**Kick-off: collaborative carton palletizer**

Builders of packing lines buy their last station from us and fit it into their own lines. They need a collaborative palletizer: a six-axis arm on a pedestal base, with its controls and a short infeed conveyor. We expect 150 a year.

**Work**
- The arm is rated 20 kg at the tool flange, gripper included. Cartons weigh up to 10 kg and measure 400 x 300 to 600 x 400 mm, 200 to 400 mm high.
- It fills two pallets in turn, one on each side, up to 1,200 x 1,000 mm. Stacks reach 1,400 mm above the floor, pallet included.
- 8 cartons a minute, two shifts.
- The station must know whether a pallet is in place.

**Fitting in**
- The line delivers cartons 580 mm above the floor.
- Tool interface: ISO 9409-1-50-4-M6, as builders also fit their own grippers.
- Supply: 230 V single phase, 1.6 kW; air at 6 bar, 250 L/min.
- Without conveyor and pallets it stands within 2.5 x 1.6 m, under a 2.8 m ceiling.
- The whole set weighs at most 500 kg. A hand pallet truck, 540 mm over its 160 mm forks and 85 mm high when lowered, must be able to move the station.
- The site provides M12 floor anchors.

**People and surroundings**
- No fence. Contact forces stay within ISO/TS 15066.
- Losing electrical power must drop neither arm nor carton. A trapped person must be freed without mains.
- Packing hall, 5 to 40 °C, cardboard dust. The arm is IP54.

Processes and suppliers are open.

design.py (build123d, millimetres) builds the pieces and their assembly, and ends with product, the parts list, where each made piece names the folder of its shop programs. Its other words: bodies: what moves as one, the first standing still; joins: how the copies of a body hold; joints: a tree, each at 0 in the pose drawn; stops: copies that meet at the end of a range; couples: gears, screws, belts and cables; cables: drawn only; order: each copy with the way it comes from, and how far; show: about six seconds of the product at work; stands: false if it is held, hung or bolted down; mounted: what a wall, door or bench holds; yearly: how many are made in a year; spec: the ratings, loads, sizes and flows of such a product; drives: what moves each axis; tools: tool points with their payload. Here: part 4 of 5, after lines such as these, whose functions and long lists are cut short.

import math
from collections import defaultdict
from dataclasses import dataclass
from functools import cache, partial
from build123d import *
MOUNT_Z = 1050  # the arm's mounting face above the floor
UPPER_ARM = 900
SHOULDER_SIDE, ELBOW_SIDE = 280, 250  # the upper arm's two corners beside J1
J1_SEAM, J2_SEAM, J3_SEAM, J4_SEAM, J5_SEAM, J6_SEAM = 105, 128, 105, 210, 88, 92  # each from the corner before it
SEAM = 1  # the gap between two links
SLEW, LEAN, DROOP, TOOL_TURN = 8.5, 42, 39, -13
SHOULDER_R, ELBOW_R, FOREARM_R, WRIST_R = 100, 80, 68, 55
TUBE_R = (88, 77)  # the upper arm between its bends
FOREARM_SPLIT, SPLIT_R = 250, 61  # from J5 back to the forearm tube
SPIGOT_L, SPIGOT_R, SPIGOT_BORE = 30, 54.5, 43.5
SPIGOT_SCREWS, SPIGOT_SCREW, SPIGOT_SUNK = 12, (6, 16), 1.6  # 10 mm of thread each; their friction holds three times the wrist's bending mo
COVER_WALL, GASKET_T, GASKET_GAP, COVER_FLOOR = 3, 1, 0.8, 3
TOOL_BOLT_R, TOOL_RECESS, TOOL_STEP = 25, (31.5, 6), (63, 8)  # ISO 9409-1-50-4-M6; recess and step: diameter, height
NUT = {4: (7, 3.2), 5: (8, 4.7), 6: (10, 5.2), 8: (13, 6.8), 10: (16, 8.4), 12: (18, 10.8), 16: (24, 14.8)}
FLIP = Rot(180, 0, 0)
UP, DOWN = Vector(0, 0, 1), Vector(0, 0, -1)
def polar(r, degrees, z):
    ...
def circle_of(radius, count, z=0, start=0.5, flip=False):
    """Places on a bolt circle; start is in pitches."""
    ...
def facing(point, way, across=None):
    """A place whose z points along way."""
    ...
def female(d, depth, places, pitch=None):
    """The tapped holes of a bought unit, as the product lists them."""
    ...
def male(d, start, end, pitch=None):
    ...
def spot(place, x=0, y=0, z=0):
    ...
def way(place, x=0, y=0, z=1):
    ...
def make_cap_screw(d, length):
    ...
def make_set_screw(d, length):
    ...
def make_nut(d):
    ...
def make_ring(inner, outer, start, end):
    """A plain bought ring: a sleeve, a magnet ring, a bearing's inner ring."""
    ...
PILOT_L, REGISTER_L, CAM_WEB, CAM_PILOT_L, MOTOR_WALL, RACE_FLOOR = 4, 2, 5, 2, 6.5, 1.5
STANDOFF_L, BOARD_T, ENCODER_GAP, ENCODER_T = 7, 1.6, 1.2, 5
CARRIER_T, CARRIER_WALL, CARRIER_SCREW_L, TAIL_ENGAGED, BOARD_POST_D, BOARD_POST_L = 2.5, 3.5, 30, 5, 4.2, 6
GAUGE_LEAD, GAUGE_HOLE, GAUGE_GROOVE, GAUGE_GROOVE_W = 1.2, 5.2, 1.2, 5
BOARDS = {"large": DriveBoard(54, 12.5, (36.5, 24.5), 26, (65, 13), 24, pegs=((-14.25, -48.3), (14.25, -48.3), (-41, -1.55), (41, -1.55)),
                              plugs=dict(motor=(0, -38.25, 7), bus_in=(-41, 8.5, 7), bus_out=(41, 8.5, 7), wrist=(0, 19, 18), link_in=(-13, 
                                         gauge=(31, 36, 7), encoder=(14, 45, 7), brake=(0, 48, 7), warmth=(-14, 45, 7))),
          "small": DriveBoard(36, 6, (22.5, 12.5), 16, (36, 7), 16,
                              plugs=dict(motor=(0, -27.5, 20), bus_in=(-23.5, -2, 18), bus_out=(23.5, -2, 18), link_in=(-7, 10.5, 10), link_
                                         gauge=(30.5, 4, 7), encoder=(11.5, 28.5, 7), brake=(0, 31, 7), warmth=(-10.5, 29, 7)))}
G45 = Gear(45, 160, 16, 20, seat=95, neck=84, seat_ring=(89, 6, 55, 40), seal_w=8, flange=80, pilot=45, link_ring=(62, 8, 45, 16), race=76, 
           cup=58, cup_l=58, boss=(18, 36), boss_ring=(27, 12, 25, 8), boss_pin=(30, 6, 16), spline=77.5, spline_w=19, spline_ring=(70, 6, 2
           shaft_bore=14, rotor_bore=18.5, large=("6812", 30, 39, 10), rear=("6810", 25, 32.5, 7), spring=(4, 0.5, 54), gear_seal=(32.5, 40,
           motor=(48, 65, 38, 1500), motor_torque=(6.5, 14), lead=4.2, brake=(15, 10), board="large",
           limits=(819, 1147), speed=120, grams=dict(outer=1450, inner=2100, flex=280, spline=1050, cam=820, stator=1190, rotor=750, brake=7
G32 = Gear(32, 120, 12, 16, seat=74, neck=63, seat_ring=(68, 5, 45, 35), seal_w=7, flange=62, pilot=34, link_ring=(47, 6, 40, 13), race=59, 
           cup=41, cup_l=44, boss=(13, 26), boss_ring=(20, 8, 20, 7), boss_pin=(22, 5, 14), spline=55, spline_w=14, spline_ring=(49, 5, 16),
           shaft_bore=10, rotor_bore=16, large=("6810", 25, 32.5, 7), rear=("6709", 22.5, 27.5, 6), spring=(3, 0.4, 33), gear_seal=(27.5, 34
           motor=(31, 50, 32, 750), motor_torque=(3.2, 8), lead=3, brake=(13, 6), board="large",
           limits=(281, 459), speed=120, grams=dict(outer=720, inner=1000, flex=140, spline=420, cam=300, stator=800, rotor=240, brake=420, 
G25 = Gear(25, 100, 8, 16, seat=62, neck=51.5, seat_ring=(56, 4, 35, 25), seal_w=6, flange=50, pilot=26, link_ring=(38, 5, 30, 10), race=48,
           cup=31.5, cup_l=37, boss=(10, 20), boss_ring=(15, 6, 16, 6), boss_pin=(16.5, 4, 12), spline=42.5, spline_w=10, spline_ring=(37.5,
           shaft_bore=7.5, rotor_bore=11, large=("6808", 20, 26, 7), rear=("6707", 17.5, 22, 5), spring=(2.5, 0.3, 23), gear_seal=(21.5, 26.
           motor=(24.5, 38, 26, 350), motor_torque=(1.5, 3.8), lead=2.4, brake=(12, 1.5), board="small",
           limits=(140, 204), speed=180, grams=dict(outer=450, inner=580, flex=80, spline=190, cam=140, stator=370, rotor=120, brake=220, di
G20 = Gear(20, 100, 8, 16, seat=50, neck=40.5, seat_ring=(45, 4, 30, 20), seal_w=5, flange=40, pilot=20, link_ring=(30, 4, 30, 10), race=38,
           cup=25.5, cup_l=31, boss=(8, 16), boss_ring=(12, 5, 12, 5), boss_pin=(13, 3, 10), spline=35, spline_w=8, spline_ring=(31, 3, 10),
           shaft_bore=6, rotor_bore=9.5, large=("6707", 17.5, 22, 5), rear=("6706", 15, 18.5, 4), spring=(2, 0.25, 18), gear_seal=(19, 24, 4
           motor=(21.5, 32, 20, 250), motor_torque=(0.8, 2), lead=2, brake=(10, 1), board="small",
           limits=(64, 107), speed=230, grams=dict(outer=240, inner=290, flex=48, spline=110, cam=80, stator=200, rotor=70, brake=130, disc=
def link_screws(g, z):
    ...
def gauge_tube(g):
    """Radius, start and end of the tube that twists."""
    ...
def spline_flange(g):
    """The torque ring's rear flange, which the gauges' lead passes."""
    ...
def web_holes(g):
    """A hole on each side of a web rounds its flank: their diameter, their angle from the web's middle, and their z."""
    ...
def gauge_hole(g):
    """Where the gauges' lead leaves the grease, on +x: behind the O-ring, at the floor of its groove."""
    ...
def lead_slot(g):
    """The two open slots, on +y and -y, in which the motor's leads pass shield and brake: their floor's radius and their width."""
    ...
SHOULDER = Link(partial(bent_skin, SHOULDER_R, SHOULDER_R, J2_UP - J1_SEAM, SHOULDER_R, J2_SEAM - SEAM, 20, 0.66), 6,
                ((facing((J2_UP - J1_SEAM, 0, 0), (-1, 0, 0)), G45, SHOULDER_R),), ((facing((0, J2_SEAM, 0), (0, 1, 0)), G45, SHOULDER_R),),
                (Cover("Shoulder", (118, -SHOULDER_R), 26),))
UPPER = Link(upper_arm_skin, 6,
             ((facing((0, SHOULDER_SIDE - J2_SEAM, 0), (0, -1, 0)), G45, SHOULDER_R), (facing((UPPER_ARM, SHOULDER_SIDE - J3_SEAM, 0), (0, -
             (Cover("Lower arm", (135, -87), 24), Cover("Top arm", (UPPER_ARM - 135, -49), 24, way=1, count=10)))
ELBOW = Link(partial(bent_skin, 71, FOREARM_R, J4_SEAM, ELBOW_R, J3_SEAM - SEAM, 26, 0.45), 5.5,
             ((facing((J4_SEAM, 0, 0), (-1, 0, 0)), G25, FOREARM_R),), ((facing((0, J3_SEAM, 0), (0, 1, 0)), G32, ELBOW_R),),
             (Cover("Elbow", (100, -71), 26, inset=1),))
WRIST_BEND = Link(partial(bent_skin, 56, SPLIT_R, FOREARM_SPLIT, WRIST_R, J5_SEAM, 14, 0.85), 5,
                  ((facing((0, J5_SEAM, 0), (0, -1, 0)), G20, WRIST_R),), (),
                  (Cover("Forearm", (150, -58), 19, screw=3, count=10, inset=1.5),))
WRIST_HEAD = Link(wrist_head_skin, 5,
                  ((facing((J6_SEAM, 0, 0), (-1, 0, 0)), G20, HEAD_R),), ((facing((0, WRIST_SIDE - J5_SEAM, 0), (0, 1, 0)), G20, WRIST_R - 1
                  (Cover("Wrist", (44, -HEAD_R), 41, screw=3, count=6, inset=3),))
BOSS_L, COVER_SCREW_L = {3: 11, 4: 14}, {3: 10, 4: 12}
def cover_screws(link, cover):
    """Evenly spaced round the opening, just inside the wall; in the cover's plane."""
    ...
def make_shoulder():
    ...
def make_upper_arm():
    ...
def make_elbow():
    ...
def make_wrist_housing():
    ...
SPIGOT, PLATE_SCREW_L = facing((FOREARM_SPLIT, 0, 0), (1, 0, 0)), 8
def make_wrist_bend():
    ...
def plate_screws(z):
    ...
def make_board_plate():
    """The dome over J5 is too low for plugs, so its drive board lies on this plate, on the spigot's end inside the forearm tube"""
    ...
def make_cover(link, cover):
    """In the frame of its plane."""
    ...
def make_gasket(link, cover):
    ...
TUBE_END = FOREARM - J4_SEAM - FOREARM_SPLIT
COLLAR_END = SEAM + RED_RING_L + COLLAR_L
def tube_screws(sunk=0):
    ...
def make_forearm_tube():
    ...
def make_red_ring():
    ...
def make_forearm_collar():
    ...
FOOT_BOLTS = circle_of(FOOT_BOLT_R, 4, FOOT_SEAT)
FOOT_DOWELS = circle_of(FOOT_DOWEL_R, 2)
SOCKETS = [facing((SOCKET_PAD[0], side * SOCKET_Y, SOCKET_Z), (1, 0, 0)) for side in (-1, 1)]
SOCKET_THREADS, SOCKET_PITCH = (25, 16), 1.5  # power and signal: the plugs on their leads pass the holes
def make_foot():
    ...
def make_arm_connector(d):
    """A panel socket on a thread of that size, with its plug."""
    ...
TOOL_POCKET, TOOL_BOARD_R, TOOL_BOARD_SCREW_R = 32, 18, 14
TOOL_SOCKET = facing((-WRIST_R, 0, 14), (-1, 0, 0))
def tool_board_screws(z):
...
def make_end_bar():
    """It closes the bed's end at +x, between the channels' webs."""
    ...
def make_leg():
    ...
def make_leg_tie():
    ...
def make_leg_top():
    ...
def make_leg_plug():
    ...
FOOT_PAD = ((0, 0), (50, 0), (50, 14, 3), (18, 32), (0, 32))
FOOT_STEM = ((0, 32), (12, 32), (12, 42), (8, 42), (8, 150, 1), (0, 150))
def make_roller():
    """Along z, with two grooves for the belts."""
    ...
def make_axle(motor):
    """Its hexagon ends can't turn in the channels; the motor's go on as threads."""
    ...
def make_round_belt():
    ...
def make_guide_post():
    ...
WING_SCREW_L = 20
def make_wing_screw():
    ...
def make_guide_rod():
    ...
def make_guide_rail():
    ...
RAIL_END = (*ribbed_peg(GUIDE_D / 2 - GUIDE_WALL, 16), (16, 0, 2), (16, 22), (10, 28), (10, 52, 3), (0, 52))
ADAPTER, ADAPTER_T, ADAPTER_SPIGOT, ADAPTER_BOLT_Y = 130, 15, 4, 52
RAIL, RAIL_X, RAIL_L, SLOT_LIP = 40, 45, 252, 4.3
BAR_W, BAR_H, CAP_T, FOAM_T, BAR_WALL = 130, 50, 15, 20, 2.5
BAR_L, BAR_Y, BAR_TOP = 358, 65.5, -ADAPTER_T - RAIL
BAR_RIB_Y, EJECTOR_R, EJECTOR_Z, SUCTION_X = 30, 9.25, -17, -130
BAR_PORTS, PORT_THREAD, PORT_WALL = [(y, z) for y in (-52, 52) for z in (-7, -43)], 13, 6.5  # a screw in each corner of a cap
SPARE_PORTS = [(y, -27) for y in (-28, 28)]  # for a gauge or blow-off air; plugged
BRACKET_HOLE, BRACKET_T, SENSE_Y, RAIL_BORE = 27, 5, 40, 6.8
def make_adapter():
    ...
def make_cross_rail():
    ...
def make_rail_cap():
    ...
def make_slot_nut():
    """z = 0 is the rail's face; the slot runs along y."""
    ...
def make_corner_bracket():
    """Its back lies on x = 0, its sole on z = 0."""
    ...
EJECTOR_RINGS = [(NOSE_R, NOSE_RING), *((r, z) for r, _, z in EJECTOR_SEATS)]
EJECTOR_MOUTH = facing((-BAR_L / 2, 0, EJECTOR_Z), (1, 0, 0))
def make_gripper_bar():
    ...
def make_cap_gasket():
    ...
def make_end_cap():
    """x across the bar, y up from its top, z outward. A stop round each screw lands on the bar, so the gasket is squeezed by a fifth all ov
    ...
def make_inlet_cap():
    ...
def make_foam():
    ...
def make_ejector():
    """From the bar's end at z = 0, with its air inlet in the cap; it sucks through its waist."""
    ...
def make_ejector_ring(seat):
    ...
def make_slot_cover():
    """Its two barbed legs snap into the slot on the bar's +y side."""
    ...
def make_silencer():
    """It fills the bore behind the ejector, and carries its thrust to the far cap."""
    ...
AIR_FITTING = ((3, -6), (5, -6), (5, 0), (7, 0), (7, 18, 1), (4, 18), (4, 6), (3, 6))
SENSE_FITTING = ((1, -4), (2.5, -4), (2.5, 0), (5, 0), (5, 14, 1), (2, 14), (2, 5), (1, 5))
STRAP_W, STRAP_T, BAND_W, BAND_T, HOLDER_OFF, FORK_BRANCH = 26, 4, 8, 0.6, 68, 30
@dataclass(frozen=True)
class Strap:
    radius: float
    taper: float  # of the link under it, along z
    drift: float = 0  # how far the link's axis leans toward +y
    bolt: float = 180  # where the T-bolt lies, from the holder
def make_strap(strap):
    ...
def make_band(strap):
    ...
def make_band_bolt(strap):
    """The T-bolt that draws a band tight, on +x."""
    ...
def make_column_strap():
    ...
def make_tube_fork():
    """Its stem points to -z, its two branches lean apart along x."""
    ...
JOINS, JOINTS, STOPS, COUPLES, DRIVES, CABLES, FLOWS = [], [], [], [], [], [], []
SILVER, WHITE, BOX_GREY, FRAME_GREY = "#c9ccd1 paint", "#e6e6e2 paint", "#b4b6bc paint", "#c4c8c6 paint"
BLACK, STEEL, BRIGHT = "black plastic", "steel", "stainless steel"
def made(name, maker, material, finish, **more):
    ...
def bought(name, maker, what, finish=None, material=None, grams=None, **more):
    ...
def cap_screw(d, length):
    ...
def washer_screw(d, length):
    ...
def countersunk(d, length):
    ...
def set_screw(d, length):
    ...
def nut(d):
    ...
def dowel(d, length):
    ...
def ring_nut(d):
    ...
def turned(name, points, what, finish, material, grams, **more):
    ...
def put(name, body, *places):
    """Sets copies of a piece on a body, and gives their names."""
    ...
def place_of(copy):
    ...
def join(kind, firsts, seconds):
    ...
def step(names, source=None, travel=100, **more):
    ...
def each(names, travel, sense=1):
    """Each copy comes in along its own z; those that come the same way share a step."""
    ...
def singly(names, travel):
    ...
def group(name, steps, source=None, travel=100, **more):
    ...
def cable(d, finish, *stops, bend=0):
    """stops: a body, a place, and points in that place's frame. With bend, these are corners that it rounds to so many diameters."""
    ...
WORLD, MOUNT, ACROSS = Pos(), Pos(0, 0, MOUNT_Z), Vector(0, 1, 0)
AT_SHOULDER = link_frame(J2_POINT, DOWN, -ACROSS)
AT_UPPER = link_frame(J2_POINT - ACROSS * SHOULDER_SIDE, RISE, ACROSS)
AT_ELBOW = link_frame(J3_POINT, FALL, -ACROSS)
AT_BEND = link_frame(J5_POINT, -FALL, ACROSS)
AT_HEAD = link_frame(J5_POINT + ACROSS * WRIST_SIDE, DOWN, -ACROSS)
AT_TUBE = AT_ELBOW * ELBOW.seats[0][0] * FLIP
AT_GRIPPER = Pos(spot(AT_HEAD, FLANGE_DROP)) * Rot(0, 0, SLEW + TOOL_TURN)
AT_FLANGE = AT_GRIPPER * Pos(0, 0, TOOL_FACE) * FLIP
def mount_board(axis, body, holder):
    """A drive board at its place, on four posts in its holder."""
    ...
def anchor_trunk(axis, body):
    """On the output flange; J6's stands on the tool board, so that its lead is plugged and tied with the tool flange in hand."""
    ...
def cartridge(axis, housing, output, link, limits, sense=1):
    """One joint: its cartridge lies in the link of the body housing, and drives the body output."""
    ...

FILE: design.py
def lay_leads(axis, g, body):
    """From the motor, its thermistor, the brake, the encoders and the gauges to their plugs on the drive board."""
    seat, board, slot, remote = SEATS[axis], BOARDS[g.board], lead_slot(g)[0], axis in REMOTE_BOARDS

    def lead(d, finish, points, plug, shift=0):
        x, y, height = board.plugs[plug]
        x, rim = x + shift, max(board.radius, g.carrier) + d / 2 + 0.5
        if remote:  # along the bend, and through a slot in the board's plate
            side, across = math.copysign(1, y), max(-9, min(9, x / 2))
            round_it = {"motor": [], "gauge": [polar(g.motor_out + 4, -45, g.brake_back)]}.get(plug, [polar(g.motor[1] + 10 * (angle > 220), angle, g.reader - 3) for angle in range(110, 240, 30)])
            way_out = [(body, seat, *points, *round_it, (across, -g.motor_out - 20, g.brake_back - 10 - 20 * (side < 0))), (body, SPIGOT_AT, (across, side * 38, -90), *((across, side * 39.5, z) for z in (-10, SPIGOT_L, SPIGOT_L + BOARD_POST_L + height)))]
        elif plug == "motor" and board.pegs:  # that plug lies flat, and is entered from the rim
            way_out = [(body, seat, *points, (x, -rim, g.floor - 1)), (body, BOARD_AT[axis], (x, -rim - 2.5 * d, -2), (x, -rim - d, BOARD_T + height))]
        else:
            out = Vector(points[-1][:2])
            out *= rim / out.length
            way_out = [(body, seat, *points, (out.X, out.Y, g.floor - 0.5)), (body, BOARD_AT[axis], (out.X, out.Y, BOARD_T + height - 3), ((out.X + x) / 2, (out.Y + y) / 2, BOARD_T + height + 2))]
        cable(d, finish, *way_out, (body, BOARD_AT[axis], (x, y, BOARD_T + 4)))

    for shift in (-g.lead - 0.2, 0, g.lead + 0.2):
        y = -slot - g.lead / 2 - 0.5
        onward = [(y - 6, g.shield_back + 7), (-g.motor_out - 4, g.shield_back + 8)] if remote else [(y - 0.5, g.brake_back)]
        lead(g.lead, "orange rubber", [(shift, *p) for p in ((y, g.motor_end), (y, g.shield_back), *onward)], "motor", shift)
    lead(1.6, "yellow rubber", [(-1.5, slot + 1.5, z) for z in (g.motor_end, g.brake_back + 1)], "warmth")
    lead(2, "red rubber", [(1.5, slot + 1, g.brake_back - 4), (1.5, slot + 2, g.brake_back + 2)], "brake")
    lead(2, "grey rubber", [(6, g.large[1] + 7, g.reader + BOARD_T + 1), (6, g.large[1] + 11, g.reader + BOARD_T + 1.5)], "encoder")
    tube, middle, hole = gauge_tube(g)[0], web_holes(g)[2], gauge_hole(g).position.Z
    groove, gap = g.case[1] - GAUGE_GROOVE / 2, g.case[0] - 1
    turn_in = g.ledge + 1 if g.carrier < g.motor[1] else g.brake_back
    lead(GAUGE_LEAD, "white rubber", [(tube + 0.6, 0, middle), (spline_flange(g) - 1, 0, middle), (gap, 0, gauge_tube(g)[2] - 3), (gap, 0, hole - 1), (g.case[0], 0, hole), (groove - 0.6, 0, hole), (groove + 0.3, 0, hole + 2),
                                      (groove, 0, hole + 6), (groove, 0, g.web + 6), *((g.motor_out + 2, 0, z) for z in (g.web + 16, g.web + 22, g.case_back, turn_in))], "gauge")
    cable(0.8, "white rubber", (body, seat, *(polar(tube + 0.9, angle, middle) for angle in range(0, 271, 15))))


def bolt_on(axis, body, link, travel, length=None):
    """Screws a link to a cartridge's output flange, from inside; longer screws go through the tool flange, which is no casting."""
    g, flange = GEARS[axis], OUTPUTS[axis]
    d, usual, thickness = g.link_ring[1:]
    screws = put(cap_screw(d, length) if length else washer_screw(d, usual), body, *(flange * p for p in link_screws(g, -SEAM - thickness - (length or usual) + usual)))
    return step(link, way(flange, z=-1), 40) + step(screws, way(flange, z=-1), travel)


def close_covers(link, body, frame):
    steps = []
    for cover in link.covers:
        at = frame * cover.plane.location
        gasket = put(made(f"{cover.name} gasket", partial(make_gasket, link, cover), "rubber NBR", "#55585c rubber"), body, at)
        shell = put(made(f"{cover.name} cover", partial(make_cover, link, cover), "PA12", SILVER), body, at)
        screws = put(cap_screw(cover.screw, COVER_SCREW_L[cover.screw]), body, *(at * p * Pos(0, 0, GASKET_GAP + COVER_FLOOR) for p in cover_screws(link, cover)))
        steps += step(gasket, way(at), 100) + step(shell, way(at), 100) + step(screws, way(at), 100)
    return steps


def lay_arm():
    casting = lambda name, maker, body, at: put(made(name, maker, "aluminium A356", SILVER), body, at)
    foot, shoulder = casting("Foot", make_foot, "base", MOUNT), casting("Shoulder", make_shoulder, "shoulder", AT_SHOULDER)
    upper, elbow = casting("Upper arm", make_upper_arm, "upper arm", AT_UPPER), casting("Elbow", make_elbow, "elbow", AT_ELBOW)
    bend, head = casting("Wrist bend", make_wrist_bend, "forearm", AT_BEND), casting("Wrist housing", make_wrist_housing, "wrist", AT_HEAD)
    tube = put(made("Forearm tube", make_forearm_tube, "aluminium A356", SILVER), "forearm", AT_TUBE)
    collar = put(made("Forearm collar", make_forearm_collar, "aluminium 6061-T6", SILVER), "forearm", AT_TUBE)
    red = put(made("Red ring", make_red_ring, "aluminium 6061-T6", "#b3202c paint"), "forearm", AT_TUBE)
    join("glue", collar + red, tube)
    tube_bolts = put(countersunk(*SPIGOT_SCREW), "forearm", *(AT_TUBE * at for at in tube_screws(SPIGOT_SUNK)))
    flange = put(made("Tool flange", make_tool_flange, "aluminium 6061-T6", "aluminium"), "flange", AT_FLANGE)
    board = put(made("Tool board", make_tool_board, "FR4", "green plastic"), "flange", AT_FLANGE * Pos(0, 0, TOOL_POCKET - STANDOFF_L) * FLIP)
    socket = put(bought("Tool socket", make_tool_socket, "M8 panel socket, 8 poles, 24 V 0.75 A, with cap", STEEL, "brass C360", 8, threads=male(8, 0, -6, 1.25)), "flange", AT_FLANGE * TOOL_SOCKET)
    plugs = [put(bought(f"{name} connector", partial(make_arm_connector, d), f"circular socket and plug on M{d}, {what}", BRIGHT, "zinc", grams, threads=male(d, 0, -10, SOCKET_PITCH)), "base", MOUNT * at)[0]
             for (name, what, grams), d, at in zip((("Power", "two poles and earth, 48 V 60 A", 160), ("Signal", "eight poles, 48 V 4 A", 90)), SOCKET_THREADS, SOCKETS)]
    plate = put(made("Board plate", make_board_plate, "aluminium 5052-H32", "aluminium"), "forearm", SPIGOT_AT * Pos(0, 0, SPIGOT_L))
    clinch, fit, guide = mount_board("J5", "forearm", plate)
    j5_board = (group("J5 plate", step(plate) + clinch, way(SPIGOT_AT), 20) + each(put(cap_screw(3, PLATE_SCREW_L), "forearm", *(SPIGOT_AT * at for at in plate_screws(SPIGOT_L + CARRIER_T))), 20) + fit + guide)

    # The ranges are those of the bare arm. Near their ends it would meet the column, the base or its own gripper, which the controller's zones forbid.
    j1 = cartridge("J1", "shoulder", "base", shoulder, [-175 - SLEW, 175 - SLEW])
    j2 = cartridge("J2", "upper arm", "shoulder", upper, [LEAN - 175, LEAN + 175], -1)
    j3 = cartridge("J3", "upper arm", "elbow", upper, [90 + DROOP - LEAN - 170, 90 + DROOP - LEAN + 170], -1)
    j4 = cartridge("J4", "elbow", "forearm", elbow, [-175, 175], -1)
    j5 = cartridge("J5", "forearm", "wrist", bend, [90 - DROOP - 175, 90 - DROOP + 175], -1)
    j6 = cartridge("J6", "wrist", "flange", head, [-175 - TOOL_TURN, 175 - TOOL_TURN])
    posts = put("Standoff", "flange", *(AT_FLANGE * at for at in tool_board_screws(TOOL_POCKET)))

    root, inward = way(AT_TUBE, z=-1), way(AT_FLANGE, z=-1)
    return (step(upper) + j2 + j3 + bolt_on("J2", "shoulder", shoulder, 260) + j1 + bolt_on("J1", "base", foot, 140) + each(plugs, 30)
            + bolt_on("J3", "elbow", elbow, 230) + j4
            + [{"group": "forearm tube", "steps": step(tube) + step(collar, root, 60) + step(red, root, 30)}] + bolt_on("J4", "forearm", ["@forearm tube"], 320)
            + group("wrist bend", step(bend) + j5 + j5_board, way(AT_TUBE), 70) + each(tube_bolts, 25) + bolt_on("J5", "wrist", head, 160) + j6
            + [{"group": "tool flange", "steps": step(flange) + each(socket, 20) + step(posts, inward, 40) + step(board, inward, 40) + anchor_trunk("J6", "flange")}]
            + bolt_on("J6", "flange", ["@tool flange"], 70, length=50)
            + close_covers(SHOULDER, "shoulder", AT_SHOULDER) + close_covers(UPPER, "upper arm", AT_UPPER) + close_covers(ELBOW, "elbow", AT_ELBOW)
            + close_covers(WRIST_BEND, "forearm", AT_BEND) + close_covers(WRIST_HEAD, "wrist", AT_HEAD))


SEATS = {"J1": AT_SHOULDER * SHOULDER.seats[0][0], "J2": AT_UPPER * UPPER.seats[0][0], "J3": AT_UPPER * UPPER.seats[1][0],
         "J4": AT_ELBOW * ELBOW.seats[0][0], "J5": AT_BEND * WRIST_BEND.seats[0][0], "J6": AT_HEAD * WRIST_HEAD.seats[0][0]}
OUTPUTS = {"J1": MOUNT * Pos(0, 0, J1_SEAM), "J2": AT_SHOULDER * SHOULDER.flanges[0][0], "J3": AT_ELBOW * ELBOW.flanges[0][0],
           "J4": AT_TUBE * FLIP, "J5": AT_HEAD * WRIST_HEAD.flanges[0][0], "J6": AT_FLANGE * FLIP}
GEARS = {"J1": G45, "J2": G45, "J3": G32, "J4": G25, "J5": G20, "J6": G20}
SPIGOT_AT = AT_BEND * SPIGOT
REMOTE_BOARDS = {"J5": SPIGOT_AT * Pos(0, 0, SPIGOT_L + BOARD_POST_L)}
BOARD_AT = {axis: SEATS[axis] * Pos(0, 0, g.board_front) for axis, g in GEARS.items()} | REMOTE_BOARDS

ANCHOR_AT = {axis: at * Pos(0, 0, -SEAM - PILOT_L) * FLIP for axis, at in OUTPUTS.items()} | {"J6": AT_FLANGE * Pos(0, 0, TOOL_POCKET - STANDOFF_L - BOARD_T) * Rot(0, 180, 0)}
BUNDLE = {"J1": "Trunk", "J2": "Trunk", "J3": "Wrist trunk", "J4": "Wrist trunk", "J5": "Wrist trunk", "J6": "Tool lead"}  # what passes each shaft
LANES = {"J2": 1, "J3": -1}  # the sides of the two boards on which the upper arm's run is tied
X, Y = Vector(1, 0, 0), Vector(0, 1, 0)


def steel(name, maker, *places, finish=WHITE, material="mild steel S235", body="base"):
    return put(made(name, maker, material, finish), body, *places)


def still(name, *places):
    return put(name, "base", *places)


def photocell():
    return bought("Photocell", make_photocell, "diffuse photoelectric sensor 24 V, PNP, 300 mm", BLACK, "ABS", 40, threads=female(4, CELL_THREAD, [at * FLIP for at in CELL_HOLES]))


def pallet_cell(foot, ground, lift=0):
    tab = steel("Cell tab", make_cell_tab, foot * Pos(0, CELL[1] / 2 + PLATE_T) * Rot(90, 0, 0))
    join("weld", tab, ground)
    at, out = foot * Pos(0, 0, CELL_LIFT), [70 * v for v in way(foot, 0, -1, 0)]
    return tab, step(still(photocell(), at), path=[[0, 0, lift]] * bool(lift) + [out]) + each(still(cap_screw(4, 25), *(at * p for p in CELL_FACE_HOLES)), 60)


def grommet(hole, sheet, inside):
    return bought(f"Grommet {hole}x{sheet}", partial(make_grommet, hole, sheet, inside), f"{'rubber' if inside else 'blind rubber'} grommet for a {hole} mm hole in {sheet} mm sheet", "black rubber", "rubber EPDM")


def vent(size, sheet, finish):
    return bought(f"Vent {size}", partial(make_vent, size, sheet), f"snap-in filter grille {size} x {size}", finish, "ABS")


def tapping_screw():
    return bought("Tapping screw", make_tapping_screw, "TAPPING 4.2x9.5")


def through_panel(name, at, sheet, d=22, body="base"):
    """A unit that goes through a panel from its +z side, and the nut behind it."""
    return each(put(name, body, at), 60) + each(put(ring_nut(d), body, at * Pos(0, 0, -sheet) * FLIP), 42)


def snap_in(name, at, panel, travel=20):
    copy = still(name, at)
    join("snap", copy, panel)
    return each(copy, travel)


def screw_on(name, maker, at, screws):
    """A trim plate with its flush screws."""
    return each(steel(name, maker, at, material="steel DC01"), 20) + each(still(countersunk(3, 8), *(at * p for p in at_points(screws, TRIM_T - 0.1))), 20)


def earth_lug(at, body="base"):
    """The washer's teeth bite through the coat."""
    washer = bought("Earth lock washer", partial(make_ring, 2.65, 5, 0, LOCK_WASHER_T), "serrated lock washer DIN 6798 A 5.3", "zinc steel", "spring steel")
    lug = bought("Earth lug", make_earth_lug, "crimp ring lug M5 for 2.5 mm2", "zinc steel", "copper")
    return each(put(washer, body, at), 20) + each(put(lug, body, at * Pos(0, 0, LOCK_WASHER_T)), 20)


def earth_stud(at, body="base"):
    stud = put(bought("Earth stud", partial(make_cap_screw, 5, 12), "ISO4762 M5x12"), body, at * Pos(0, 0, -PANEL_SHEET) * FLIP)
    return each(stud, 20) + earth_lug(at, body) + each(put(nut(5), body, at * Pos(0, 0, LOCK_WASHER_T + LUG_T)), 20)


AT_BASE_EARTH = Pos(*BASE_EARTH, PAD_TOP) * Rot(0, 0, 90)
AT_AIR = facing((AIR_PANEL_X, VENT_Y, 0), X, Y)


def lay_base():
    upright = Rot(90, 0, 0)
    sides = steel("Base side", make_base_side, Pos(0, -INNER_W / 2) * upright, Pos(0, BASE_W / 2) * upright)
    front = steel("Base front", make_base_front, facing((-BASE_L / 2, 0, FRAME_TOP / 2), X, Y))
    rear = steel("Base rear", make_base_rear, facing((INNER_L / 2, 0, FRAME_TOP / 2), X, Y))
    tunnels = steel("Fork tunnel", make_fork_tunnel, Pos(-FORK_X) * upright, Pos(FORK_X) * upright)
    floors = steel("Front floor", make_front_floor, Pos(-END_FLOOR_X)) + steel("Middle floor", make_middle_floor, WORLD) + steel("Rear floor", make_rear_floor, Pos(END_FLOOR_X))
    pad = steel("Column pad", make_column_pad, Pos(0, 0, PAD_TOP - PAD_T))
    frame = steel("Top frame", make_top_frame, Pos(0, 0, FRAME_TOP - FRAME_T))
    brackets = steel("Floor bracket", make_floor_bracket, Pos(BASE_L / 2, -VENT_Y), Pos(BASE_L / 2, VENT_Y))
    panel = steel("Air panel", make_air_panel, AT_AIR * Pos(0, 0, -PLATE_T))
    # MAG fillet welds
    for a, b in ((front + rear + tunnels + floors + pad + frame, sides), (floors[:2], tunnels[:1]), (floors[1:], tunnels[1:]), (floors[:1] + frame, front), (floors[2:] + frame + brackets, rear), (pad, tunnels), (panel, floors[2:])):
        join("weld", a, b)
    steps = step(floors[1:2]) + step(tunnels, UP, 120) + step(floors[:1] + floors[2:], UP, 120) + step(sides[:1], -Y, 30) + step(sides[1:], Y, 30) + step(front, -X, 30) + step(rear, X, 30)
    steps += step(pad, UP, 130) + step(panel, UP, 220) + step(frame, UP, 30) + step(brackets, X, 30)

    for side in (-1, 1):
        root = facing((BEAM_X, side * BASE_W / 2, BEAM_H / 2), Y * side, X * -side)
        plate, tube = steel("Beam root", make_beam_root, root), steel("Stop beam", make_stop_beam, root * Pos(0, 0, BEAM_ROOT_T))
        cap = steel("Beam cap", make_beam_cap, root * Pos(0, 0, BEAM_ROOT_T + BEAM_L))
        join("weld", plate + cap, tube)
        tab, cell = pallet_cell(Pos(BEAM_X, side * (BASE_W / 2 + BEAM_ROOT_T + BEAM_WINDOW[0]), BEAM_WALL) * Rot(0, 0, 90), tube, lift=6)
        beam = step(tube) + step(plate, Y * -side, 20) + step(cap, Y * side, 20) + step(tab, path=[[0, 0, 12], [-40, 0, 0]]) + cell
        steps += group(f"beam {side + 2}", beam, Y * side, 30) + step(still(cap_screw(10, 16), *(facing((BEAM_X, side * INNER_W / 2, z), Y * -side) for z in BEAM_BOLTS)), path=[[0, -side * 70, 0], [50, 0, 0], [0, 0, 220]])
        steps += snap_in(grommet(BEAM_HOLE, PLATE_T, 5), facing((BEAM_X, side * INNER_W / 2, BEAM_H / 2), Y * -side), [sides[side > 0]])
        tab, cell = pallet_cell(Pos(SIDE_CELL[0], side * SIDE_CELL[1], FLOOR_T) * Rot(0, 0, 90 + 90 * side), floors[:1])
        steps += step(tab, UP, 210) + cell
        steps += screw_on("Window frame", make_window_frame, facing((SIDE_WINDOW[0], side * BASE_W / 2, SIDE_WINDOW[1]), Y * side, X), FRAME_SCREWS)

    steps += snap_in(grommet(FRONT_HOLE[2], PLATE_T, 9), facing((-BASE_L / 2, *FRONT_HOLE[:2]), -X), front)
    units = {"Filter regulator": (make_filter_regulator, "filter regulator with gauge, bowl and drain, 0.5 to 8 bar, 600 L/min", "#d9dbdd plastic", "PC", 220, 3, 8),
             "Vacuum valve": (make_valve, "bistable solenoid valve 24 V 3 W, 600 L/min", BLACK, "PA6-GF30", 200, 15, 20),
             "Vacuum switch": (make_vacuum_switch, "vacuum switch with display and keys, 24 V, PNP, 4 mm push-in port", "#d9dbdd plastic", "PBT-GF30", 40, SWITCH[2], 30)}
    for name, (maker, *what, grip, length) in units.items():
        places, d, screws = AIR_UNITS[name]
        steps += step(still(bought(name, maker, *what), *(AT_AIR * at for at in places)), *((UP, 200) if name == "Filter regulator" else (X, 130)))
        steps += each(still(cap_screw(d, length), *(AT_AIR * at * p for at in places for p in at_points(screws, grip))), 130)
    vents = still(bought("Louvre", make_louvre, f"snap-in louvred grille {VENT} x {VENT}, pulls off without a tool", "white plastic", "ABS"), *(facing((BASE_L / 2, side * VENT_Y, VENT_Z), X, Y) for side in (-1, 1)))
    join("snap", vents, rear)
    steps += each(vents, 30)
    steps += earth_lug(AT_BASE_EARTH) + each(still(cap_screw(5, 10), AT_BASE_EARTH * Pos(0, 0, LOCK_WASHER_T + LUG_T)), 100)

    column = steel("Column", make_column, Pos(0, 0, COLUMN_BOTTOM))
    under = MOUNT_Z - COLUMN_PLATE_T
    sole, head = steel("Column foot", make_column_foot, Pos(0, 0, PAD_TOP)), steel("Column head", make_column_head, Pos(0, 0, under - COLUMN_PLATE_T))
    top = steel("Column top", make_column_top, Pos(0, 0, under))
    plug = still(grommet(25, COLUMN_WALL, 0), facing((COLUMN_X / 2, *COLUMN_GROMMET), X))
    head_pins, pins = still(dowel(8, 20), *at_points(TOP_DOWELS, under - 10)), still(dowel(8, 20), *(MOUNT * at * Pos(0, 0, -10) for at in FOOT_DOWELS))
    join("weld", sole + head, column)
    join("snap", plug, column)
    join("press", head_pins, head)
    join("press", pins, top)
    mast = step(column) + step(sole, DOWN, 20) + step(head, UP, 20) + each(plug, 20) + step(head_pins, UP, 20) + step(top, UP, 20) + step(pins, UP, 20)
    steps += group("column", mast + each(still(cap_screw(12, 40), *circle_of(TOP_BOLT_R, TOP_BOLTS, MOUNT_Z + TOP_SPIGOT[1])), 50), UP, 100)
    steps += singly(still(cap_screw(16, 40), *at_points(COLUMN_BOLTS, COLUMN_BOTTOM)), 120)

    deck = steel("Front deck", make_front_deck, Pos(0, 0, FRAME_TOP))
    pulls = still(bought("Deck pull", make_pull, "snap-in recessed pull 110 x 34", BLACK, "ABS"), *(Pos(PULL[0], side * PULL[1], BASE_H) for side in (-1, 1)))
    join("snap", pulls, deck)
    steps += step(deck, path=[[0, 0, 30], [-200, 0, 0]]) + each(pulls, 30)
    steps += group("rear deck", lay_controls(), path=[[0, 0, 30], [200, 0, 0]])
    for side in (-1, 1):
        at = Pos(0, 0, FRAME_TOP) * Rot(0, 0, 90 - 90 * side)
        steps += step(steel("Column cover", make_column_cover, at), path=[[0, 0, 80], [0, side * 120, 0]]) + each(still(countersunk(4, 12), *(at * p for p in at_points(COLUMN_COVER_SCREWS, DECK_T - 0.1))), 20)
    return steps + singly(still(countersunk(5, 12), *at_points([(side * x, y) for x, y in DECK_SCREWS for side in (-1, 1)], BASE_H - 0.1)), 20)


AT_BOX = facing((BOX_BACK, 0, BOX_Z), X, Y)
AT_SHELL = AT_BOX * Pos(0, 0, PANEL_SHEET)
AT_DOOR = AT_SHELL * Pos(0, 0, BOX_DEPTH + DOOR_GAP + DOOR_RIM)
AT_PENDANT = AT_DOOR * Pos(0, PENDANT_Y, PANEL_SHEET + PENDANT_OFF)
AT_PANEL = Pos(PANEL_X, 0, POST_TOP)
AT_LOCK, AT_DOOR_STUD = AT_DOOR * Pos(*LOCK, PANEL_SHEET), AT_DOOR * Pos(*DOOR_STUD) * Rot(0, 180, 0)


def box_vent(side):
    return facing((BOX_BACK + PANEL_SHEET + BOX_VENT[0], side * BOX_W / 2, BOX_Z + BOX_VENT[1]), Y * side, X * -side)


def lay_door():
    on = lambda name, *places: put(name, "door", *places)
    sheet = lambda name, maker, at, finish=BOX_GREY: steel(name, maker, at, finish=finish, material="steel DC01", body="door")
    rim, door = sheet("Door rim", make_door_rim, AT_DOOR * Pos(0, 0, -DOOR_RIM)), sheet("Door", make_door, AT_DOOR)
    join("weld", door, rim)
    lock = "quarter-turn lock 22 mm, with its own stops and friction ring"
    barrel = on(turned("Door lock", CAM_LOCK, lock, "chrome", "zinc", 50, threads=male(22, 0, -12, 1.5)), AT_LOCK)
    insert = put(bought("Lock insert", make_lock_insert, lock, "chrome", "zinc", 30, threads=female(5, 10, [CAM_THREAD])), "lock", AT_LOCK)
    cam = put(bought("Lock cam", make_lock_cam, "cam 33 mm for a quarter-turn lock", "zinc steel", "mild steel S235"), "lock", AT_LOCK * Pos(0, 0, -LOCK_GRIP))
    leaf = step(door) + step(rim, -X, 20) + step(barrel + insert, X, 60) + each(on(ring_nut(22), AT_LOCK * Pos(0, 0, -PANEL_SHEET) * FLIP), 42) + step(cam, -X, 20)
    leaf += each(put(bought("Cam washer", partial(make_ring, 2.65, 7.5, 0, 1.2), "washer ISO 7093 M5", "zinc steel", "mild steel S235"), "lock", AT_LOCK * Pos(0, 0, -LOCK_GRIP - CAM_T) * FLIP), 20)
    leaf += each(put(cap_screw(5, 10), "lock", AT_LOCK * Pos(0, 0, -LOCK_GRIP - CAM_T - 1.2) * FLIP), 20) + earth_stud(AT_DOOR_STUD, "door")

    sole = AT_PENDANT * Pos(0, 0, -PENDANT_OFF)
    bracket = sheet("Pendant bracket", make_pendant_bracket, sole, "dark grey paint")
    nuts = on(bought("Weld nut", partial(make_nut, 4), "hexagon weld nut DIN 929 M4", STEEL, "mild steel S235", threads=female(4, NUT[4][1], [Pos(0, 0, NUT[4][1])])), *(sole * at for at in at_points(BRACKET_SCREWS, PANEL_SHEET)))
    join("weld", nuts, bracket)
    leaf += group("bracket", step(bracket) + step(nuts, X, 10), X, 20) + each(on(cap_screw(4, 8), *(AT_DOOR * Pos(x, y + PENDANT_Y) * FLIP for x, y in BRACKET_SCREWS)), 30)

    steps = group("door", leaf, path=[[0, -16, 0], [50, 0, 0]])  # its cam is hooked behind the keeper
    halves = (("Box hinge leaf", -1, "base", "frame leaf"), ("Door hinge leaf", 1, "door", f"door leaf with a stop at {DOOR_SWING} degrees"))
    for at in (AT_SHELL * at for at in box_hinges(BOX_DEPTH + DOOR_GAP / 2)):
        leaves = [put(bought(name, partial(make_hinge_leaf, side), f"loose-pin hinge 66 x 36, {half}", BRIGHT, "stainless steel 304"), body, at) for name, side, body, half in halves]
        pin = still(turned("Hinge pin", HINGE_PIN, "knurled hinge pin 4 x 66 with a head", BRIGHT, "stainless steel 304", 7), at * facing((0, 33, KNUCKLE_Z), Y))
        join("press", pin, leaves[0])
        steps += step(leaves[0], -Y, 20) + step(leaves[1], -Y, 20) + step(pin, UP, 70)
        steps += each([put(tapping_screw(), "door" if x > 0 else "base", at * Pos(x, y, 2))[0] for x, y in HINGE_SCREWS], 20)
    JOINTS.append({"name": "door", "type": "hinge", "on": "base", "moves": "door", "at": spot(at, z=KNUCKLE_Z), "axis": [0, 0, -1], "range": [0, DOOR_SWING], "after": {"lock": 90}, "holds_by": "hand"})
    JOINTS.append({"name": "lock", "type": "hinge", "on": "door", "moves": "lock", "at": spot(AT_LOCK), "axis": [-1, 0, 0], "range": [0, 90], "holds_by": barrel + insert})
    STOPS.append({"joint": "door", "at": DOOR_SWING, "between": leaves[1] + leaves[0]})
    return steps


def hang_pendant():
    what, at = "teach pendant with 12 inch touch screen, stop button, hanging studs and 4 m lead, 24 V 15 W", AT_PENDANT
    parts = (put(bought("Pendant", make_pendant, what, "#d8d9db plastic", "ABS", 1100), "pendant", at)
             + put(bought("Pendant screen", make_screen, what, "#0b0b0e plastic", "glass", 180), "pendant", at * Pos(0, 0, PENDANT[2] - 1.5))
             + put(turned("Pendant stop", PENDANT_STOP, what, "#c8201e plastic", "PA6", 20), "pendant", at * facing((PENDANT[0] / 2, 58, 26), X))
             + put(bought("Pendant top", make_pendant_top, what, "#2b2d31 plastic", "TPE", 25), "pendant", at * facing((40, PENDANT[1] / 2, 25), Y, X))
             + put(turned("Pendant boot", PENDANT_BOOT, what, "black rubber", "TPE", 8), "pendant", at * PENDANT_LEAD))
    JOINTS.append({"name": "pendant", "type": "slide", "on": "door", "moves": "pendant", "at": spot(at), "axis": [0, 0, 1], "range": [0, 50], "loose": True})
    return step(parts, path=[[0, 0, 50], [60, 0, 0]])


def lay_controls():
    deck = steel("Rear deck", make_rear_deck, Pos(0, 0, FRAME_TOP))
    rings = still(grommet(CONDUIT_D + 8, DECK_T, CONDUIT_D + 1), *at_points([CONDUIT_HOLE, CABLE_HOLE], BASE_H))
    rings += still(grommet(POST_HOLE, DECK_T, 6), Pos(POST_X, 0, BASE_H))
    join("snap", rings, deck)
    steps = step(deck) + each(rings, 20) + screw_on("Deck hatch", make_deck_hatch, Pos(*SPARE_HOLE, BASE_H), HATCH_SCREWS)
    lamp = "LED signal lamp 55 mm, 24 V 3 W"
    for side in (-1, 1):
        at = Pos(LAMP[0], side * LAMP[1], BASE_H)
        steps += step(still(turned("Lamp base", LAMP_BASE, lamp, BLACK, "PC", 50, threads=male(16, 0, -15, 1.5)), at) + still(turned("Lamp lens", LAMP_LENS, lamp, "#eef0ee plastic", "PC", 70), at), UP, 30)
        steps += each(still(ring_nut(16), at * Pos(0, 0, -DECK_T) * FLIP), 20)
    steps += through_panel(bought("Air inlet", make_air_inlet, "bulkhead push-in elbow 10 mm with shut-off valve", "#2a7fd4 plastic", "PBT-GF30", 60, threads=male(16, 0, -18, 1.5)), Pos(*AIR_INLET, BASE_H), DECK_T, 16)

    sole, post = steel("Post foot", make_post_foot, Pos(POST_X, 0, BASE_H)), steel("Post", make_post, Pos(POST_X, 0, BASE_H + POST_FOOT_T))
    arm = steel("Post arm", make_post_arm, facing((PANEL_X - PANEL[0] / 2, 0, POST_TOP - POST_SECTION[0] / 2), -X, DOWN))
    tray = steel("Button box", make_button_box, AT_PANEL, material="steel DC01")
    join("weld", sole + arm, post)
    join("weld", tray, arm)
    stem = male(22, 0, -14, 1.5)
    push = turned("Push button", PUSH_BUTTON, "push button 22 mm, 24 V", BRIGHT, "stainless steel 304", 40, threads=stem)
    selector = bought("Selector", make_selector, "selector switch 22 mm, 24 V", BLACK, "PA6", 35, threads=stem)
    stop = turned("Stop button", STOP_BUTTON, "emergency stop button 22 mm, two channels, 24 V", "#c8201e plastic", "PA6", 60, threads=stem)
    guard = still(bought("Stop guard", make_stop_guard, "guard for a 22 mm stop button", "#f2b418 plastic", "ABS"), AT_PANEL)
    buttons = step(post) + step(sole, DOWN, 20) + step(arm, X, 60) + step(tray, X, 20) + snap_in(grommet(20, PANEL_T, 6), AT_PANEL * TRAY_HOLE * Pos(0, 0, -PANEL_T) * FLIP, tray) + step(guard, UP, 20) + through_panel(stop, AT_PANEL * Pos(0, 0, 2), PANEL_T + 2)
    release = turned("Brake release button", PUSH_BUTTON, "push button 22 mm, hold to run, two make contacts 48 V 2 A", BRIGHT, "stainless steel 304", 40, threads=stem)
    for k, name in ((-2, push), (-1, selector), (1, selector), (2, release)):
        buttons += through_panel(name, AT_PANEL * Pos(0, k * BUTTON_PITCH), PANEL_T)
    buttons += step(steel("Button lid", make_button_lid, AT_PANEL * Pos(0, 0, -PANEL[2]), material="steel DC01"), DOWN, 30)
    buttons += each(still(tapping_screw(), *(AT_PANEL * facing((0, side * PANEL[1] / 2, LID_SCREW_Z - PANEL[2]), Y * side) for side in (-1, 1))), 20)
    steps += group("post", buttons, UP, 20) + each(still(cap_screw(8, 16), *(Pos(POST_X + x, y, FRAME_TOP) * FLIP for x, y in POST_SCREWS)), 30)

    sheet = lambda name, maker, at: steel(name, maker, at, finish=BOX_GREY, material="steel DC01")
    shell, back = sheet("Box shell", make_box_shell, AT_SHELL), sheet("Box back", make_box_back, AT_BOX)
    keeper = sheet("Lock keeper", make_lock_keeper, AT_DOOR * Pos(BOX_W / 2 - BOX_T - KEEPER[0] / 2, LOCK[1], PANEL_SHEET - LOCK_GRIP))
    join("weld", back + keeper, shell)
    box = step(shell) + step(back, -X, 20) + step(keeper, X, 30)
    feet = still(turned("Box foot", BUFFER, "rubber buffer 36 x 24, M6 both ends", "black rubber", "rubber NR", 40, threads=female(6, 10, [FLIP, Pos(0, 0, BOX_FOOT_H)])), *at_points(BOX_FEET, BASE_H))
    box += step(feet, DOWN, 20) + each(still(cap_screw(6, 10), *at_points(BOX_FEET, BASE_H + BOX_FOOT_H + BOX_T)), 25)
    gland = turned("Cable gland", GLAND, "multi-hole cable gland M22", BLACK, "PA6", 15, threads=male(22, 0, -10, 1.5))
    for x, y in BOX_GLANDS:
        box += through_panel(gland, AT_BOX * Pos(x, y) * FLIP, PANEL_SHEET)
    box += through_panel(turned("Mains inlet", INLET, "locking mains inlet socket 230 V 16 A with earth", BLACK, "PA6 V0", 30, threads=male(22, 0, -12, 1.5)), AT_SHELL * BOX_INLET_AT, BOX_T)
    box += through_panel(gland, AT_SHELL * BOX_GLAND_AT, BOX_T)
    for place in EARTH_STUDS.values():
        box += earth_stud(AT_SHELL * Pos(*place))
    for name, (place, size, grams, what) in CONTROLS.items():
        at = AT_SHELL * Pos(*place)
        box += step(still(bought(name, partial(make_control_unit, size), what, "aluminium", "aluminium 5052-H32", grams, threads=female(4, 8, unit_screws(size))), at), X, 240)
        box += each(still(cap_screw(4, 8), *(at * Pos(0, 0, -PANEL_SHEET) * p for p in unit_screws(size))), 20)
    fan = bought("Filter fan", partial(make_filter_fan, SMALL_VENT, BOX_T), f"snap-in filter fan {SMALL_VENT} x {SMALL_VENT}, 24 V 5 W, 55 m3/h", "#cfcdc8 plastic", "ABS", 220)
    box += snap_in(vent(SMALL_VENT, BOX_T, "#cfcdc8 plastic"), box_vent(-1), shell, 30) + snap_in(fan, box_vent(1), shell, 50)
    along, up, length, height = RATING_PLATE
    label = still(bought("Rating plate", partial(end_plate, length, height, 0.5, 3), f"self-adhesive aluminium rating plate {length} x {height}", "#e9e9e6 paint", "aluminium 1050-H14"), box_vent(-1) * Pos(along - BOX_VENT[0], up - BOX_VENT[1]))
    join("glue", label, shell)
    box += each(label, 10)
    handle = "folding case handle 118 mm"
    for at in BOX_HANDLES:
        box += step(still(bought("Handle plate", make_handle_plate, handle, BRIGHT, "stainless steel 304"), AT_SHELL * at) + still(bought("Handle grip", make_handle_grip, handle, BLACK, "PA6"), AT_SHELL * at), UP, 20)
        box += each(still(tapping_screw(), *(AT_SHELL * at * Pos(x, y, 2) for x, y in HANDLE_SCREWS)), 20)
    seal = still(bought("Door seal", make_door_seal, "self-adhesive edge seal, EPDM foam", "black rubber", "foam"), AT_SHELL * Pos(0, 0, BOX_DEPTH))
    join("glue", seal, shell)
    box += step(seal, X, 20) + lay_door()
    return steps + group("control box", box, UP, 30) + each(still(cap_screw(6, 12), *(at * FLIP for at in at_points(BOX_FEET, FRAME_TOP))), 25)


AT_CONVEYOR = Pos(*CONVEYOR_AT)

def lay_conveyor():
    at = lambda *p: AT_CONVEYOR * Pos(*p)
    grey = lambda name, maker, *places: steel(name, maker, *places, finish=FRAME_GREY)
    near, far = grey("Channel", make_channel, at(0, -CONVEYOR_W / 2, CHANNEL_TOP)), grey("Channel", make_channel, at(0, CONVEYOR_W / 2, CHANNEL_TOP) * Rot(0, 0, 180))
    steps = step(near)
    tubes = []
    for k, x in enumerate(ROLLER_X):
        place, motor, name = AT_CONVEYOR * facing((x, 0, ROLLER_Z), Y), k == ROLLERS // 2, f"roller {k + 1}"
        kind, what = ("Motor roller", "motor roller 60 x 500 with two grooves, gear and built-in drive electronics with a run input, 24 V 50 W") if motor else ("Roller", "conveyor roller 60 x 500 with two grooves and ball bearings")
        axle = still(bought(f"{kind} axle", partial(make_axle, motor), what, STEEL, "steel C45", 1500 if motor else 450, **({"threads": [t for side in (-1, 1) for t in male(10, side * (CONVEYOR_W / 2 + CHANNEL_T - 0.4), side * (CONVEYOR_W / 2 + 14))]} if motor else {})), place)
        tubes += put(bought(f"{kind} tube", make_roller, what, "zinc steel", "mild steel S235", 1100), name, place)
        JOINTS.append({"name": name, "type": "hinge", "on": "base", "moves": name, "at": spot(place), "axis": [0, 1, 0]})
        steps += step(axle + tubes[-1:], Y, 30)
        if motor:
            DRIVES.append({"joint": name, "by": axle + tubes[-1:], "rated": 2.5, "peak": 6, "speed": 760})
            nuts = still(nut(10), *(AT_CONVEYOR * facing((x, side * (CONVEYOR_W / 2 + CHANNEL_T), ROLLER_Z), Y * side) for side in (-1, 1)))
    for k in range(ROLLERS - 1):
        belt = still(bought("Round belt", make_round_belt, "endless round belt 5 mm, polyurethane, stretched 10%", "black rubber", "TPU"), AT_CONVEYOR * facing((ROLLER_X[k] + ROLLER_PITCH / 2, GROOVES[k % 2], ROLLER_Z), Y, X))
        follower, driver = (k, k + 1) if k < ROLLERS // 2 else (k + 1, k)
        COUPLES.append({"follows": f"roller {follower + 1}", "drive": f"roller {driver + 1}", "between": [tubes[driver], tubes[follower]], "belt": belt[0]})
        steps += step(belt, in_place="wound")  # it is slipped over the two rollers' ends
    steps += step(far, Y, 30) + each(nuts, 25)
    for side in (-1, 1):
        end = at(0, 0, CHANNEL_TOP + END_BAR_Z) * Rot(0, 0, 90 - 90 * side)
        steps += step(grey("End bar", make_end_bar, end), X * side, 30)
        steps += each(still(tapping_screw(), *(end * facing((END_BAR_X, a * (CONVEYOR_W / 2 + CHANNEL_T), z), Y * a) for a in (-1, 1) for z in END_BAR_SCREWS)), 20)

    pads = []
    for x in (-LEG_X, LEG_X):
        tie = grey("Leg tie", make_leg_tie, AT_CONVEYOR * facing((x, LEG / 2 - LEG_Y, LEG_BOTTOM + LEG_PLUG_T + LEG / 2), Y))
        trestle, legs = step(tie), []
        for side in (-1, 1):
            y = side * LEG_Y
            upright, plug = grey("Leg", make_leg, at(x, y, LEG_BOTTOM + LEG_PLUG_T)), grey("Leg plug", make_leg_plug, at(x, y, LEG_BOTTOM))
            top = grey("Leg top", make_leg_top, at(x, y, LEG_BOTTOM + LEG_PLUG_T + LEG_L))
            join("weld", tie + plug + top, upright)
            trestle += step(upright, Y * side, 20) + step(plug, DOWN, 20) + step(top, UP, 20)
            foot = "levelling foot 100 mm, M16"
            pad = still(turned("Foot pad", FOOT_PAD, foot, "black rubber", "PA6-GF30", 120), at(x, y, 0))
            stem = still(turned("Foot stem", FOOT_STEM, foot, "zinc steel", "steel C45", 200, threads=male(16, 42, 150)), at(x, y, 0))
            legs += group(f"foot {len(pads) + 1}", step(pad + stem) + step(still(nut(16), at(x, y, LEG_BOTTOM - NUT[16][1])), UP, 80), DOWN, 70)
            pads += pad
        bolts = still(cap_screw(8, 12), *(at(x + a * LEG_BOLT, b * LEG_Y, CHANNEL_TOP - CHANNEL_H + CHANNEL_T) for a in (-1, 1) for b in (-1, 1)))
        steps += group(f"trestle {len(pads) // 2}", trestle + legs, DOWN, 20) + each(bolts, 25)

    bright = lambda name, maker, *places: steel(name, maker, *places, finish=BRIGHT, material="stainless steel 304")
    for side in (-1, 1):
        feet = [at(x, side * LEG_Y, CHANNEL_TOP) for x in (-GUIDE_X, GUIDE_X)]
        posts = bright("Guide post", make_guide_post, *feet)
        middle = AT_CONVEYOR * facing((0, side * GUIDE_Y, GUIDE_Z), X, Y * side)
        rail, rods = bright("Guide rail", make_guide_rail, middle), bright("Guide rod", make_guide_rod, *(middle * facing((0, 0, z), X) for z in (-GUIDE_X, GUIDE_X)))
        ends = still(turned("Rail end", RAIL_END, "ribbed end plug for a 20 mm guide rail", "#3c3c3e plastic", "TPE", 20), *(middle * turn * Pos(0, 0, GUIDE_L / 2) for turn in (WORLD, FLIP)))
        join("weld", rods, rail)  # TIG
        join("press", ends, rail)
        steps += step(posts, UP, 20) + each(still(cap_screw(8, 16), *(f * Pos(0, 0, -CHANNEL_T) * FLIP for f in feet)), 25)
        steps += group(f"guide {side + 2}", step(rail) + step(rods, Y * side, 20) + each(ends, 25), Y * -side, 70)
        wing = bought("Wing screw", make_wing_screw, f"wing screw DIN 316 M8 x {WING_SCREW_L}", BRIGHT, "stainless steel 304", threads=male(8, 0, -WING_SCREW_L))
        steps += each(still(wing, *(f * Pos(0, 0, GUIDE_Z - CHANNEL_TOP + GUIDE_ROD_D / 2 + WING_SCREW_L) for f in feet)), 30)
    cell = at(CARTON_CELL_X, LEG_Y, CHANNEL_TOP)
    steps += step(still(photocell(), cell), UP, 20) + each(still(cap_screw(4, 12), *(cell * p * Pos(0, 0, -CHANNEL_T) * FLIP for p in CELL_HOLES)), 20)
    steps += snap_in(grommet(CHANNEL_GROMMET, CHANNEL_T, 5), place_of(far[0]) * Pos(*CHANNEL_HOLE, -CHANNEL_H) * FLIP, far)
    for side, channel in ((-1, place_of(near[0])), (1, place_of(far[0]))):
        steps += step(grey("Side cover", make_side_cover, channel), Y * side, 40) + each(still(tapping_screw(), *(channel * p * FLIP for p in at_points(SKIRT_SCREWS, -CHANNEL_H))), 20)
    return group("conveyor", steps, -X, 100), pads


def lay_gripper():
    on = lambda name, *places: put(name, "flange", *(AT_GRIPPER * p for p in places))
    pin = on(dowel(6, 12), Pos(TOOL_BOLT_R, 0, -6))
    join("press", pin, ["Tool flange-1"])
    adapter = step(pin, DOWN, 20) + step(on(made("Adapter plate", make_adapter, "aluminium 6061-T6", "aluminium"), WORLD), DOWN, 20) + each(on(cap_screw(6, 16), *circle_of(TOOL_BOLT_R, 4, -6, flip=True)), 30)

    slot_nut = bought("Slot nut", make_slot_nut, "slot nut M8 for 8 mm slots", "zinc steel", "steel C45", threads=female(8, 7.5, [Pos(0, 0, -2.5)]))
    bracket = bought("Corner bracket", make_corner_bracket, "die-cast corner bracket 38 x 38 x 28", "aluminium", "aluminium A380")
    plug = bought("Port plug", partial(make_set_screw, 12, 8), "socket screw plug M12 x 8", "blackened steel", "steel C45", threads=male(12, 0, -8))
    steps, fixings = [], []
    for side in (-1, 1):
        bar_at = Pos(0, side * BAR_Y, BAR_TOP)
        bar = on(made("Gripper bar", make_gripper_bar, "aluminium 6063-T6", "aluminium"), bar_at)
        mouth, what = bar_at * EJECTOR_MOUTH, "three-stage vacuum ejector cartridge 20 and 19 mm with O-rings: takes 105 L/min at 6 bar, draws 130 L/min at -250 mbar"
        ejector = on(bought("Ejector", make_ejector, what, BLACK, "PA6", 25), mouth)
        for seat, z in EJECTOR_RINGS:
            ejector += on(bought(f"Ejector ring {2 * seat:g}", partial(make_ejector_ring, seat), what, "black rubber", "rubber NBR"), mouth * Pos(0, 0, z))
        strips = on(bought("Slot cover", make_slot_cover, "cover strip for a 7 mm slot", "#2c3140 plastic", "PVC"), bar_at, bar_at * Rot(0, 0, 180))
        silencer = on(bought("Silencer", make_silencer, "silencer tube of porous polyethylene, 18 x 11", "white plastic", "HDPE", 20), mouth)
        one = step(bar) + step(ejector, way(AT_GRIPPER * mouth, z=-1), 150) + each(silencer, 230) + each(on(set_screw(10, 6), bar_at * Pos(SUCTION_X, 0)), 15)
        one += step(strips, way(AT_GRIPPER * mouth), BAR_L + 10)
        join("snap", strips, bar)
        for end in (-1, 1):
            at = bar_at * facing((end * (BAR_L / 2 + GASKET_GAP), 0, 0), X * end, Y * end)
            cap = made(*(("Inlet cap", make_inlet_cap) if end < 0 else ("End cap", make_end_cap)), "aluminium 6061-T6", "#2f9a96 anodised")
            one += each(on(made("Cap gasket", make_cap_gasket, "rubber NBR", "black rubber"), at), 15) + each(on(cap, at), 15)
            one += each(on(cap_screw(5, 20), *(at * p for p in at_points(BAR_PORTS, CAP_T - 5.5))), 30)
            air, sense = at * facing((0, 0, CAP_T / 2), Y), at * facing((SENSE_Y, 0, CAP_T / 2), Y)
            if end < 0:
                ports = on(turned("Air fitting", AIR_FITTING, "push-in fitting 8 mm, M10", BRIGHT, "brass C360", 10, threads=male(10, 0, -6)), air)
                ports += on(turned("Sense fitting", SENSE_FITTING, "push-in fitting 4 mm, M5", BRIGHT, "brass C360", 4, threads=male(5, 0, -4)), sense)
                one += each(ports + on(plug, *(at * p for p in at_points(SPARE_PORTS, CAP_T))), 25)
                TUBE_ENDS.append((air, sense))
            else:  # the port stays open here, as the exhaust
                FLOWS.append({"of": "air", "bar": 6, "in": spot(AT_GRIPPER * TUBE_ENDS[-1][0], z=2), "out": spot(AT_GRIPPER * air, z=-8), "bore": 2})
        foam = on(made("Foam pad", make_foam, "foam", "#1d2026 rubber"), bar_at * Pos(0, 0, -BAR_H - FOAM_T))
        join("glue", foam, bar)  # adhesive film
        fixings += group(f"bar {side + 2}", one + step(foam, DOWN, 20), DOWN, 20)
    feet, bolts = [], []
    for side in (-1, 1):
        turn = Rot(0, 0, 90 - 90 * side)
        middle = turn * facing((RAIL_X, 0, BAR_TOP + RAIL / 2), Y)
        rail = on(made("Cross rail", make_cross_rail, "aluminium 6063-T6", "aluminium"), middle)
        rows = [a * BAR_Y + b * BAR_RIB_Y for a in (-1, 1) for b in (-1, 1)]
        nuts = on(slot_nut, *(turn * facing((RAIL_X + RAIL / 2, y, BAR_TOP + RAIL / 2), X) for y in rows)) + on(slot_nut, *(turn * Pos(RAIL_X, y, -ADAPTER_T) for y in (-ADAPTER_BOLT_Y, ADAPTER_BOLT_Y)))
        caps = on(bought("Rail cap", make_rail_cap, "end cap with a ribbed peg for a 40 x 40 slot profile", BLACK, "TPE"), *(middle * t * Pos(0, 0, RAIL_L / 2) for t in (WORLD, FLIP)))
        join("press", caps, rail)
        corners = [turn * Pos(RAIL_X + RAIL / 2, y, BAR_TOP) for y in rows]
        one = step(rail) + [s for n in nuts for s in step([n], way(AT_GRIPPER * turn, 0, 1, 0), 270)] + each(caps, 20) + step(on(bracket, *corners), way(AT_GRIPPER * turn, 1, 0, 0), 20)
        one += each(on(cap_screw(8, 16), *(c * facing((BRACKET_T, 0, RAIL / 2), X) for c in corners)), 50)
        steps += group(f"rail {side + 2}", one, UP, 20)
        feet += on(cap_screw(6, 12), *(c * Pos(BRACKET_HOLE, 0, BRACKET_T) for c in corners))
        bolts += on(cap_screw(8, 25), *(turn * Pos(RAIL_X, y) for y in (-ADAPTER_BOLT_Y, ADAPTER_BOLT_Y)))
    return adapter + group("gripper", steps[:2] + fixings + steps[2:] + each(feet, 50), DOWN, 30) + singly(bolts, 35)


TUBE_ENDS, HOLDERS = [], []
AT_FORK = facing((-1372, 10, 1662), (-1, 0, -0.35), Y)  # it hangs in the tubes, at the conduit's free end
COLUMN_STRAP_Z, UPPER_STRAPS, ELBOW_STRAP = 875, (166, 742), 186


def lay_straps():
    """Five straps hold the conduit: on the column, twice on the upper arm, on the elbow and on the forearm."""
    at = Pos(0, 0, COLUMN_STRAP_Z)
    strap = still(bought("Column strap", make_column_strap, "hook-and-loop strap clamp with conduit holder NW29", "black rubber", "rubber EPDM", 120), at)
    join("clamp", strap, ["Column-1"])
    steps = step(strap, in_place="wound")
    HOLDERS.append(at * Pos(COLUMN_X / 2 + HOLDER_OFF))
    start, run = SHOULDER_R + 20, UPPER_ARM - ELBOW_R - 16 - SHOULDER_R - 20
    taper, drift = (TUBE_R[1] - TUBE_R[0]) / run, (SHOULDER_SIDE - ELBOW_SIDE) / run
    spots = [(name, "upper arm", "Upper arm-1", AT_UPPER * facing((x, drift * (x - start), 0), X, DOWN), Strap(TUBE_R[0] + taper * (x - start), taper, drift)) for name, x in zip(("Lower", "Top"), UPPER_STRAPS)]
    taper = (FOREARM_R - 71) / (J4_SEAM - ELBOW_R - 26)
    spots.append(("Elbow", "elbow", "Elbow-1", AT_ELBOW * facing((ELBOW_STRAP, 0, 0), X, -Y), Strap(FOREARM_R + taper * (ELBOW_STRAP - J4_SEAM), taper, bolt=200)))
    taper = (SPLIT_R - FOREARM_R) / (TUBE_END - COLLAR_END)
    spots.append(("Forearm", "forearm", "Forearm tube-1", AT_BEND * facing((FOREARM_SPLIT + SPIGOT_L / 2, 0, 0), -X, Y), Strap(SPLIT_R - taper * SPIGOT_L / 2, taper, bolt=160)))
    for name, body, link, at, strap in spots:
        what = f"band clamp {2 * strap.radius:.0f} mm with rubber liner and conduit holder NW29"
        liner = put(bought(f"{name} strap", partial(make_strap, strap), what, "black rubber", "rubber EPDM", 110), body, at)
        band = put(bought(f"{name} band", partial(make_band, strap), what, BRIGHT, "stainless steel 304", flexible=True), body, at)
        bolt = put(bought(f"{name} band bolt", partial(make_band_bolt, strap), what, BRIGHT, "stainless steel 304"), body, at * Rot(0, 0, strap.bolt))
        join("clamp", liner, [link])
        steps += step(liner + band, in_place="wound")  # it is opened and laid round the link
        steps += step(bolt, way(place_of(bolt[0]), 1, 0, 0), 20)
        HOLDERS.append(at * Pos(strap.radius + HOLDER_OFF))
    return steps + each(put(bought("Tube fork", make_tube_fork, "push-in Y fitting, 10 mm to twice 8 mm", "#dfe6ee plastic", "PBT-GF30", 15), "flange", AT_FORK), 40)


ORDER = lay_base() + group("arm", lay_arm(), UP, 40) + singly(still(washer_screw(12, 40), *(MOUNT * at for at in FOOT_BOLTS)), 50) + lay_gripper() + lay_straps() + hang_pendant()
CONVEYOR_STEPS, CONVEYOR_FEET = lay_conveyor()
ORDER += CONVEYOR_STEPS
